**Kick-off: bench rack for photometer cuvettes**

Laboratories that measure small samples by photometer fill, cap, carry and read cuvettes in batches. Loose cuvettes fall over and get mixed up. We need a low-cost bench rack that holds 16 of them upright and in order. Plan for 20,000 racks a year. The rack ships empty.

**What it must hold**
- Standard cuvettes, 12.5 mm square (up to 12.6 mm as moulded) and 45 mm high, with 1 mm chamfers round the base. Their clear faces are set back between four corner ribs.
- Round caps, 13 mm across, which add 1.5 mm above the cuvette. They pull off with up to 20 N; the user may steady the cuvette with the other hand.

**Use**
- The user sits in front and must see and reach every cuvette.
- A cuvette drops in and lifts out freely. It may lean 4° at most.
- At least 20 mm of each cuvette stands clear for gripping. In a full rack with the cuvettes upright, a gloved fingertip 16 mm thick must fit in front of and behind each one.
- Caps are pressed home by thumb with the cuvette in the rack, up to 50 N at any place. This must leave no lasting set.
- The rack must not rock on a flat bench.

**Size and mass**
- Footprint within 240 x 80 mm.
- Loaded with capped cuvettes, it fits under a freezer shelf with 70 mm of clear height.
- Under 100 g empty.

**Environment**
- Loaded in a freezer at -20 °C.
- Autoclaved empty at 121 °C for 20 minutes, repeatedly.
- Washed in water, and wiped with 70% ethanol or dilute bleach.
- Spills and rinse water must run out while it stands as used.

# The design

## What the brief fixes

The cuvette and the bench are given; everything between them is open. Three cases size the rack:

- **Thumb on a cap.** The brief says 50 N at any place. I design for 60 N.
- **Cold, shrunken pocket.** A cuvette at the 12.6 mm limit must still lift out at -20 °C, after the rack has been through the autoclave.
- **Steam.** At 121 °C the empty rack must keep its shape and its pocket size.

## Sixteen places that fingers can reach

| Layout | At the brief's limits | Verdict |
|---|---|---|
| One row of 16 | 240 / 16 = 15 mm pitch, 2.5 mm between cuvettes | Easy to reach from front and rear, but neighbours are crowded and knocked |
| Four rows of 4 | 80 / 4 = 20 mm between rows, 7.5 mm between cuvettes | No room for a 16 mm fingertip |
| Two rows of 8 | 23 mm pitch, 31 mm between rows | Chosen |

With two rows, every cuvette is pinched from front and rear. Between the caps of the two rows there is 31 - 13 = 18 mm. The rack comes out at 210 x 70 mm.

On a flat deck the front row hides the rear one. I slope the deck 16° down toward the user, which lifts the rear row by 31 x tan 16° = 8.9 mm. The rear seats are then 17.0 mm above the bench and the front ones 8.1 mm. A capped cuvette at the rear reaches 17.0 + 45 + 1.5 = 63.5 mm, under the 70 mm shelf.

The pockets stay square to the bench. Pockets square to the deck would tilt every cuvette by 16°, against a limit of 4°.

## How loose and how deep a pocket is

A sprung pocket would hold the cuvette without play, but its fingers would relax in the autoclave and add force to each lift. I use a plain square pocket and let gravity hold the cuvette.

**Width.** The pocket is 12.9 mm at the floor, held to ±0.1 mm, and opens with 0.5° of draft to about 13.2 mm under the lip. The worst case is a 12.8 mm pocket. It loses about 0.5% in the autoclave and 0.5% more at -20 °C, which leaves 12.67 mm. A 12.6 mm cuvette shrinks to about 12.57 mm, so 0.1 mm of play remains.

**Depth.** The pocket is 16.5 mm deep at its middle. The low front lip sets the lean: about 0.53 mm of play over 12.3 mm of guided height gives 2.5°, or 2.9° in a 13.0 mm pocket. Toward a corner, some 2.4° sideways comes on top: √(2.9² + 2.4²) = 3.8°. A 10 mm pocket would guide only 5.8 mm of height and lean 4.6°. A 24 mm pocket would leave only 19 mm of cuvette clear at the rear lip.

A 1 mm radius round the mouth leads the cuvette in. The upright corners have only 0.2 mm radius, so that they clear a square cuvette.

**Floor.** A 7 mm drain goes through each floor. The cuvette's base measures 10.5 x 9.8 mm where it touches the floor, so its outline overlaps the ledge by at least 1.1 mm on every side, even when it stands off centre.

## A shell instead of a block

A solid wedge with 16 pockets would weigh about 330 g in polypropylene (367 cm³ x 0.9 g/cm³). The rack is therefore a 2 mm shell, open below, with the pockets hanging from the deck in sleeves. It weighs 83 g.

Ribs on the pockets' centre lines tie the sleeves to each other and to the skirt. Those along the rows run from end to end of the skirt and reach down to 1 mm below the seats, so each row works as one beam. Shorter ribs cross each place from front to rear.

## Keeping the rim off the bench under a thumb

The rack stands on four round feet, one in each corner, 0.8 mm high. Every place lies inside them, so a straight push on a cap can't tip the rack.

The low front is the weak side. I take the front skirt and 30 mm of deck as a beam on feet 202 mm apart, with a second moment of area of about 5,000 mm⁴:

- Sag at 60 N: 60 x 202³ / (48 x 1,300 x 5,000) = 1.6 mm, twice the gap under the rim.
- Stress: (60 x 202 / 4) x 17 / 5,000 = 10 MPa, against a yield of about 30 MPa.

Strength is enough; stiffness isn't. There are three ways out:

| Option | Result |
|---|---|
| Double the wall to 4 mm | Sag halves to 0.8 mm, but mass roughly doubles and passes 100 g |
| A fifth foot at the middle | Rocks as soon as the middle of the shell warps downward |
| Pads that stop short of the bench | Chosen |

Four short blades under the two middle places of the front row end 0.3 mm above the bench. They touch at about 11 N and then carry the push straight down. Between pads and feet the span is about 90 mm, which adds some 0.14 mm, so the front sags less than 0.5 mm. The rear skirt is about twice as high, with about 15,000 mm⁴, and sags about 0.5 mm without pads.

## Material and process

| Piece | Material | Process |
|---|---|---|
| Rack | PP | Injection moulding, two-plate mould without slides |
| Cuvette | COC | Bought, supplied separately |
| Cap | LDPE | Bought, supplied separately |

PP withstands water, ethanol and dilute bleach, and melts near 160 °C. ABS softens at about 105 °C. Polycarbonate takes the heat but loses strength with repeated steaming, and costs more.

At 20,000 a year a steel mould is justified. Thermoforming needs a cheaper tool, but the sheet thins badly in a pocket deeper than it is wide, and the pocket can't be held to ±0.1 mm.

The mould sets these shapes:

- Everything lies along one vertical pull, and the mould parts at the skirt's lower edge.
- Draft is 1.5° on the skirt, 1° on the sleeves, and 0.5° on ribs, pads and the polished pockets.
- Ribs are 0.8 mm at the tip and at most 1.1 mm at the root, about half the wall, to limit sink marks on the deck.
- The steel that forms each pocket also forms its drain and shuts off on the core. The drain tapers 10° for this, from 7 to 6.3 mm.
- At least 5.4 mm of space is left between neighbouring sleeves, so the core has no thin blades there.

## From mould to bench

1. Mould the rack, trim the gate and let the rack finish shrinking on a flat plate.
2. Gauge the pockets just above the seats (12.8 to 13.0 mm) and check that the rack doesn't rock.
3. The user stands it with the low side forward, lowers the cuvettes in, fills them and presses the caps on.

Two capped cuvettes in places 1 and 2, at one end of the rear row, serve to check the fit.

## Check against the brief

| Target | Verdict |
|---|---|
| 16 places, within 240 x 80 mm | Met: 210 x 70 mm |
| Under a 70 mm shelf, loaded | Met: 63.5 mm |
| Under 100 g empty | Met: 83 g |
| See and reach both rows | Rear row 8.9 mm higher; to be tested with users |
| Free fit, also at -20 °C | 0.1 mm left at worst by calculation; to be tested after autoclaving |
| Lean of 4° at most | Met, narrowly: 3.8° toward a corner in the widest pocket |
| 20 mm clear for gripping | Met: 26 mm at the high rear lip |
| 16 mm fingertip, cuvettes upright | Met: 18 mm between caps |
| 50 N on any cap | About 10 MPa and 0.5 mm of sag at 60 N, by estimate; to be tested |
| No rocking | Depends on warp; to be tested |
| 121 °C for 20 minutes, ethanol, bleach | PP suits them; shape after repeated cycles to be tested |
| Drains as it stands | Open path from every pocket; to be tested |
| Low cost | One moulding, no assembly; not costed |

**Weak spots, accepted unless marked open**

- Nothing latches a cuvette. Pulling a cap lifts the cuvette with it unless the other hand holds it.
- The nearly sharp pocket corners and level ledges can hold a film of water and need a thorough rinse. Open: if the drain test leaves water standing, the ledges must get grooves to the drain.
- The corner bosses make the plastic about 3.7 mm thick near the feet, where sink marks may show.
- PP turns brittle in the freezer, so a cold drop may crack the rack. Open: the buyer must say what drop it has to survive at -20 °C, and a tougher PP grade that also stands 121 °C may have to be chosen before release.
- The places carry no numbers; the user counts along the rows.

design.py (build123d, millimetres) builds the pieces and their assembly, and ends with product, the parts list, where each made piece names the folder of its shop programs. Its other words: bodies: what moves as one, the first standing still; joints: a tree, each at 0 in the pose drawn; holds_by: the pair that keeps a setting, or hand, or load; loose: taken away before the rest moves; stops: copies that meet at the end of a range; order: each copy with the way it comes from, and how far; show: about six seconds of the product at work; prop: only held or worked on; carries: the load of its use; yearly: how many are made in a year; spec: the ratings, loads, sizes and flows of such a product.

FILE: design.py
"""Cuvette rack, 16 positions: one PP moulding, with two capped micro cuvettes in places 1 and 2."""
from math import radians, tan

from build123d import *


# Rack
LENGTH, WIDTH = 210, 70
HEIGHT = 39.5  # to the sharp rear edge; rounded, the crest stands at 38
SLOPE = 16
CORNER_R, EDGE_R = 6, 3.5
DRAFT = 1.5
WALL = 2  # open below
COLUMNS, PITCH = 8, 23
ROW_Y = REAR_Y, FRONT_Y = 14, -17
POCKET = 12.9  # unsprung cuvette holder for the 12.5 x 12.5 standard cuvette; the size at the floor
POCKET_DEPTH = 16.5  # at the pocket's middle
POCKET_DRAFT = 0.5  # polished along the pull
POCKET_R, LIP_R = 0.2, 1  # the upright corners clear those of a square cuvette
FLOOR_R = 0.1
DRAIN_D, DRAIN_TAPER = 7, 10  # the cuvette stands on the ledge round the drain
SLEEVE_DRAFT = 1
RIB_TIP, RIB_DRAFT = 0.8, 0.5
RIB_H = 12  # the cross ribs, at the pocket's middle, where the root is half the wall
ROOT_R = 0.5
FOOT_D, FOOT_H, FOOT_R = 3.5, 0.8, 0.5
FOOT_X, FOOT_Y = 101, 32.5  # the rear pair
PAD_L, PAD_W, PAD_SPAN = 10, 1.2, 10
PAD_GAP = 0.3  # over the bench, so that the rack stands on its four feet alone

# Micro cuvette: standard cuvette 12.5 x 12.5 x 45, light path 10, beam 8.5 above its base
CUVETTE, CUVETTE_H, PATH = 12.5, 45, 10
CUVETTE_WALL, BORE = 0.7, 11
CHAMBER, NECK_Z, BOWL_Z, NECK_R = 4.5, 30, 34.5, 3
SLIT, FLOOR_Z, SLIT_Z, CHAMBER_Z = 2, 6.5, 10, 15
WEB_Y = 4.2
FIN_Z, TOE, MOUTH_LEAD = 1, 1, 0.2

# Plug cap for that cuvette
FLANGE_D, FLANGE_H = 13, 1.5
PLUG_D, PLUG_H, CAP_R = 10.9, 4.5, 0.4
BEAD_D, BEAD_Z, BEAD_H = BORE + 0.2, 2, 1.6  # the seal, midway between the stiff flange and floor
CAP_WALL = 0.8

COLUMN_X = [(n - (COLUMNS - 1) / 2) * PITCH for n in range(COLUMNS)]
DECK = Plane((0, WIDTH / 2, HEIGHT)).rotated((SLOPE, 0, 0))
STANDING = (Align.CENTER, Align.CENTER, Align.MIN)


def deck_z(y):
    return HEIGHT - (WIDTH / 2 - y) * tan(radians(SLOPE))


def floor_z(y):
    return deck_z(y) - POCKET_DEPTH


PLACES = [(x, y, floor_z(y)) for y in ROW_Y for x in COLUMN_X]


def wedge(inset):
    """The rack's outer form, or the one that lies inset inside it."""
    with BuildPart() as form:
        with BuildSketch(Plane.XY.offset(FOOT_H)):
            RectangleRounded(LENGTH - 2 * inset, WIDTH - 2 * inset, CORNER_R - inset)
        extrude(amount=HEIGHT, taper=DRAFT)
        split(bisect_by=DECK.offset(-inset), keep=Keep.BOTTOM)
        fillet(form.faces().filter_by(DECK).edges(), EDGE_R - inset)
    return form.part


def pockets(wall, angle):
    """The pockets, square to the bench, or the sleeves that lie one wall outside them."""
    floor = Plane.XY.offset(-wall)
    with BuildPart() as pocket:
        with BuildSketch(floor):
            RectangleRounded(POCKET + 2 * wall, POCKET + 2 * wall, POCKET_R + wall)
        extrude(amount=HEIGHT)
        draft(pocket.faces().filter_by(Axis.Z, reverse=True), floor, -angle)
        fillet(pocket.edges().group_by(Axis.Z)[0], FLOOR_R + wall)
    return [Pos(place) * pocket.part for place in PLACES]


def drains():
    """A tapered hole through each pocket's floor."""
    with BuildPart() as drain:
        with BuildSketch():
            Circle(DRAIN_D / 2)
        extrude(amount=-WALL)
        draft(drain.faces().filter_by(GeomType.CYLINDER), Plane.XY, -DRAIN_TAPER)
    return [Pos(place) * drain.part for place in PLACES]


def rib(length, width):
    """A drafted rib that stands on its tip."""
    with BuildPart() as blade:
        Box(length, width, HEIGHT, align=STANDING)
        draft(blade.faces().filter_by(Axis.Z, reverse=True), Plane.XY, -RIB_DRAFT)
    return blade.part


def rib_row(y, skirt_y):
    """Ribs on a row's centre lines."""
    along, across = rib(LENGTH, RIB_TIP), rib(RIB_TIP, abs(skirt_y - FRONT_Y))
    with BuildPart() as ribs:
        # One along the row reaches halfway into the pockets' floors, and ties them to the skirt's ends
        with Locations((0, y, floor_z(y) - WALL / 2)):
            add(along)
        # A shorter one crosses each place, from the front row to the skirt
        with Locations([(x, (FRONT_Y + skirt_y) / 2, deck_z(y) - WALL - RIB_H) for x in COLUMN_X]):
            add(across)
    return ribs.part


def corner_bosses(height):
    """A round boss in each corner of the skirt; its end is the foot."""
    with BuildPart() as bosses:
        with Locations((FOOT_X, FOOT_Y)):
            Cylinder(FOOT_D / 2, height, align=STANDING)
        draft(bosses.faces().filter_by(GeomType.CYLINDER), Plane.XY, -RIB_DRAFT)
        fillet(bosses.edges().group_by(Axis.Z)[0], FOOT_R)
        mirror(about=Plane.YZ)
        mirror(about=Plane.XZ)
    return bosses.part


def make_rack():
    with BuildPart() as hollow:
        add(wedge(WALL))
        # The pockets hang from the deck in sleeves; ribs tie them to each other and to the skirt
        add([*pockets(WALL, SLEEVE_DRAFT), rib_row(REAR_Y, WIDTH / 2), rib_row(FRONT_Y, -WIDTH / 2)], mode=Mode.SUBTRACT)
        fillet(hollow.edges(Select.NEW).filter_by(lambda edge: edge.length > WALL / 2), ROOT_R)  # all but the ribs' tips
        add(corner_bosses(HEIGHT), mode=Mode.SUBTRACT)
        fillet(hollow.edges(Select.NEW).filter_by_position(Axis.Z, 2 * FOOT_H, HEIGHT), ROOT_R)

    with BuildPart() as rack:
        add([wedge(0), corner_bosses(FOOT_H)])
        # Pockets: a round lip leads the cuvette in, and each floor drains
        add(pockets(0, POCKET_DRAFT), mode=Mode.SUBTRACT)
        fillet(rack.faces().filter_by(DECK)[0].inner_wires().edges(), LIP_R)
        add([hollow.part, *drains()], mode=Mode.SUBTRACT)
        # Pads under the two middle places of the low front row meet the bench when a cap is pressed home
        with BuildSketch(Plane.XY.offset(PAD_GAP)):
            with Locations((0, FRONT_Y)), GridLocations(PITCH, PAD_SPAN, 2, 2):
                SlotOverall(PAD_L, PAD_W)
        extrude(amount=floor_z(FRONT_Y) - WALL - PAD_GAP, taper=-RIB_DRAFT)
        fillet(rack.edges(Select.LAST).group_by(Axis.Z)[-1], ROOT_R)
    return rack.part


def vessel(wall):
    """The room for the sample, or the form that lies one wall outside it."""
    bottom, r = FLOOR_Z - wall, BORE / 2 + wall
    slit, chamber, window = SLIT / 2 + wall, CHAMBER / 2 + wall, PATH / 2 + wall
    neck = (chamber, NECK_Z - wall / 2)
    with BuildPart() as form:
        # Seen along the beam: slit, chamber and bowl
        with BuildSketch(Plane.XZ) as front:
            Polygon((0, bottom), (slit, bottom), (slit, SLIT_Z), (chamber, CHAMBER_Z), neck,
                    (r + 1, BOWL_Z + 1 - wall / 2), (r + 1, CUVETTE_H), (0, CUVETTE_H), align=None)
            fillet(front.vertices().sort_by_distance(neck)[0], NECK_R - wall)
            mirror(about=Plane.YZ)
        extrude(amount=CUVETTE, both=True)
        # Seen from the side: two flat windows, which run out into the round mouth
        with BuildSketch(Plane.YZ):
            Polygon((0, bottom), (window, bottom), (window, NECK_Z), (r + 1, CUVETTE_H), (0, CUVETTE_H), align=None)
            mirror(about=Plane.YZ)
        extrude(amount=CUVETTE, both=True, mode=Mode.INTERSECT)
        Cylinder(r, CUVETTE_H, align=STANDING, mode=Mode.INTERSECT)
    return form.part


def make_cuvette():
    with BuildPart() as cuvette:
        # Two webs with a rib at each corner give the square outline
        Box(CUVETTE, CUVETTE, CUVETTE_H, align=STANDING)
        chamfer(cuvette.edges().group_by(Axis.Z)[0], TOE)
        with BuildSketch():
            Rectangle(CUVETTE, 2 * WEB_Y)
            with GridLocations(0, CUVETTE, 1, 2):
                Rectangle(CUVETTE - 2 * CUVETTE_WALL, CUVETTE - 2 * (WEB_Y + CUVETTE_WALL))
        extrude(amount=CUVETTE_H, mode=Mode.SUBTRACT)
        # A fin under the chamber ties the webs together
        with Locations((0, 0, FIN_Z)):
            Box(CUVETTE_WALL, 2 * WEB_Y, FLOOR_Z - FIN_Z, align=STANDING)
        add(vessel(CUVETTE_WALL))
        add(vessel(0), mode=Mode.SUBTRACT)
        chamfer(cuvette.faces().sort_by(Axis.Z)[-1].inner_wires().edges(), MOUTH_LEAD)
    return cuvette.part


def make_cap():
    """A hollow plug with a sealing bead; the flange's underside is at z = 0."""
    r, hollow = PLUG_D / 2, PLUG_D / 2 - CAP_WALL
    above, below = (r, -BEAD_Z + BEAD_H / 2), (r, -BEAD_Z - BEAD_H / 2)
    with BuildPart() as cap:
        with BuildSketch(Plane.XZ) as section:
            with BuildLine():
                Polyline(above, (r, 0), (FLANGE_D / 2, 0), (FLANGE_D / 2, FLANGE_H), (hollow, FLANGE_H),
                         (hollow, CAP_WALL - PLUG_H), (0, CAP_WALL - PLUG_H), (0, -PLUG_H), (r, -PLUG_H), below)
                ThreePointArc(below, (BEAD_D / 2, -BEAD_Z), above)
            make_face()
            levels = section.vertices().group_by(Axis.Y)
            fillet([*levels[-1], levels[0].sort_by(Axis.X)[-1]], CAP_R)
        revolve(axis=Axis.Z)
    return cap.part


SEATS = PLACES[:2]
MOUTHS = [(x, y, z + CUVETTE_H) for x, y, z in SEATS]

if __name__ == "__main__":
    rack, cuvette, cap = make_rack(), make_cuvette(), make_cap()
    assembly = Compound(children=[
        Location() * rack,  # Rack-1
        *[Location(seat) * cuvette for seat in SEATS],  # Cuvette
        *[Location(mouth) * cap for mouth in MOUTHS],  # Cap
    ])

UP = [0, 0, 1]
CUVETTE_LIFT, CAP_LIFT = 25, 10
CAP_PUSH = 60  # newtons: a hard thumb on a cap, which the pocket's floor bears
CAP_SLIDE = 15.5  # newtons: the bead presses on the bore with 62, at a friction of 0.25
WEIGHT = 0.85  # newtons, as loaded
X1, Y1, RIM_Z = MOUTHS[0]
CUVETTE_GRIP = [X1, Y1 - BORE / 2 - CUVETTE_WALL, RIM_Z - 6]

product = {
    "name": "Cuvette rack, 16 positions",
    "yearly": 20000,
    "pieces": {
        "Rack": {"folder": "rack", "material": "PP", "finish": "#d6d8db plastic"},
        "Cuvette": {"bought": "UV micro cuvette 12.5 x 12.5 x 45, round mouth", "material": "COC", "finish": "clear", "grams": 1.6, "prop": True},
        "Cap": {"bought": "round plug cap for micro cuvettes", "material": "LDPE", "finish": "#9db9ea plastic", "grams": 0.25, "prop": True},
    },
    "bodies": {"rack": ["Rack-1"], "cuvette 1": ["Cuvette-1"], "cuvette 2": ["Cuvette-2"], "cap 1": ["Cap-1"], "cap 2": ["Cap-2"]},
    "joints": [
        *[{"name": f"cuvette {n}", "type": "slide", "on": "rack", "moves": f"cuvette {n}", "at": seat, "axis": UP,
           "range": [0, CUVETTE_LIFT], "loose": True} for n, seat in enumerate(SEATS, 1)],
        *[{"name": f"cap {n}", "type": "slide", "on": f"cuvette {n}", "moves": f"cap {n}", "at": mouth, "axis": UP,
           "range": [0, CAP_LIFT], "loose": True, "holds_by": [f"Cap-{n}", f"Cuvette-{n}"]} for n, mouth in enumerate(MOUTHS, 1)],
    ],
    "stops": [
        *[{"joint": f"cuvette {n}", "at": 0, "between": [f"Cuvette-{n}", "Rack-1"]} for n in (1, 2)],
        *[{"joint": f"cap {n}", "at": 0, "between": [f"Cap-{n}", f"Cuvette-{n}"]} for n in (1, 2)],
    ],
    # The rack ships empty and the user loads it; here that is the order of assembly
    "order": [
        {"put": ["Rack-1"]},
        {"put": ["Cuvette-1", "Cuvette-2"], "from": UP, "travel": CUVETTE_LIFT},
        {"put": ["Cap-1", "Cap-2"], "from": UP, "travel": CAP_LIFT},
    ],
    "show": [
        {"move": {"cap 1": CAP_LIFT}, "seconds": 1},
        {"move": {"cap 1": 0}, "seconds": 1},
        {"move": {"cuvette 1": CUVETTE_LIFT}, "seconds": 1},
        {"move": {"cuvette 1": 0}, "seconds": 1},
        {"move": {"cuvette 2": CUVETTE_LIFT}, "seconds": 1},
        {"move": {"cuvette 2": 0}, "seconds": 1},
    ],
    "carries": [{"on": ["Rack-1"], "newtons": CAP_PUSH}],
    "spec": {
        "size": [LENGTH, WIDTH, None],  # the rack alone is 38 high
        "grams": 83,  # empty
        "mates": [["Rack-1", "cuvette holder"], ["Cuvette-1", "cuvette"]],
        # The ratings are the rack's own; cuvettes and caps are sold apart, used once and never washed or autoclaved
        "wetted": ["Rack-1"],
        "meets": ["water", "ethanol", "bleach", "autoclave"],
        "range_c": [-20, 121],  # it stands loaded in the freezer, and empty in the autoclave
        # A cap is pressed home on a cuvette in the middle of either row
        "loads": [{"on": "Rack-1", "newtons": CAP_PUSH, "way": [0, 0, -1], "at": [PITCH / 2, y - WEB_Y, floor_z(y)]} for y in ROW_Y],
        "acts": [
            {"act": "cuvette into pocket", "joint": "cuvette 1", "from": CUVETTE_LIFT, "to": 0, "grip": "Cuvette-1", "at": CUVETTE_GRIP, "hold": "Rack-1",
             "by": ["weight", ["Cuvette-1", "Rack-1"]], "curve": [[CUVETTE_LIFT, -0.02], [0.1, -0.02], [0, 0]], "source": "worked"},
            {"act": "pull cap off", "joint": "cap 1", "from": 0, "to": CAP_LIFT, "grip": "Cap-1", "at": [X1, Y1 - FLANGE_D / 2, RIM_Z + FLANGE_H / 2], "hold": "Cuvette-1",
             "by": [["Cap-1", "Cuvette-1"]], "curve": [[0, 0], [0.1, CAP_SLIDE], [1, 14.7], [1.7, 12.5], [2.3, 0], [CAP_LIFT, 0]], "source": "worked"},
            {"act": "push cap", "joint": "cap 2", "from": CAP_LIFT, "to": 0, "grip": "Cap-2", "at": [X1 + PITCH, Y1 - BORE / 2, RIM_Z + FLANGE_H], "hold": "Cuvette-2",
             "by": [["Cap-2", "Cuvette-2"]], "curve": [[CAP_LIFT, 0], [2.5, 0], [2.2, 13], [2, 15], [1.7, 14], [0.1, CAP_SLIDE], [0, 20]], "source": "worked"},
            {"act": "tube from hole", "joint": "cuvette 1", "from": 0, "to": CUVETTE_LIFT, "grip": "Cuvette-1", "at": CUVETTE_GRIP, "hold": "Rack-1",
             "by": ["weight", ["Cuvette-1", "Rack-1"]], "curve": [[0, 0.02], [CUVETTE_LIFT, 0.02]], "source": "worked"},
            {"act": "lift", "mate": "bench", "from": 0, "to": 50, "grip": "Rack-1", "at": [0, -WIDTH / 2, 10],
             "by": ["weight"], "curve": [[0, 0], [0.5, WEIGHT], [50, WEIGHT]], "source": "worked"},
        ],
    },
}
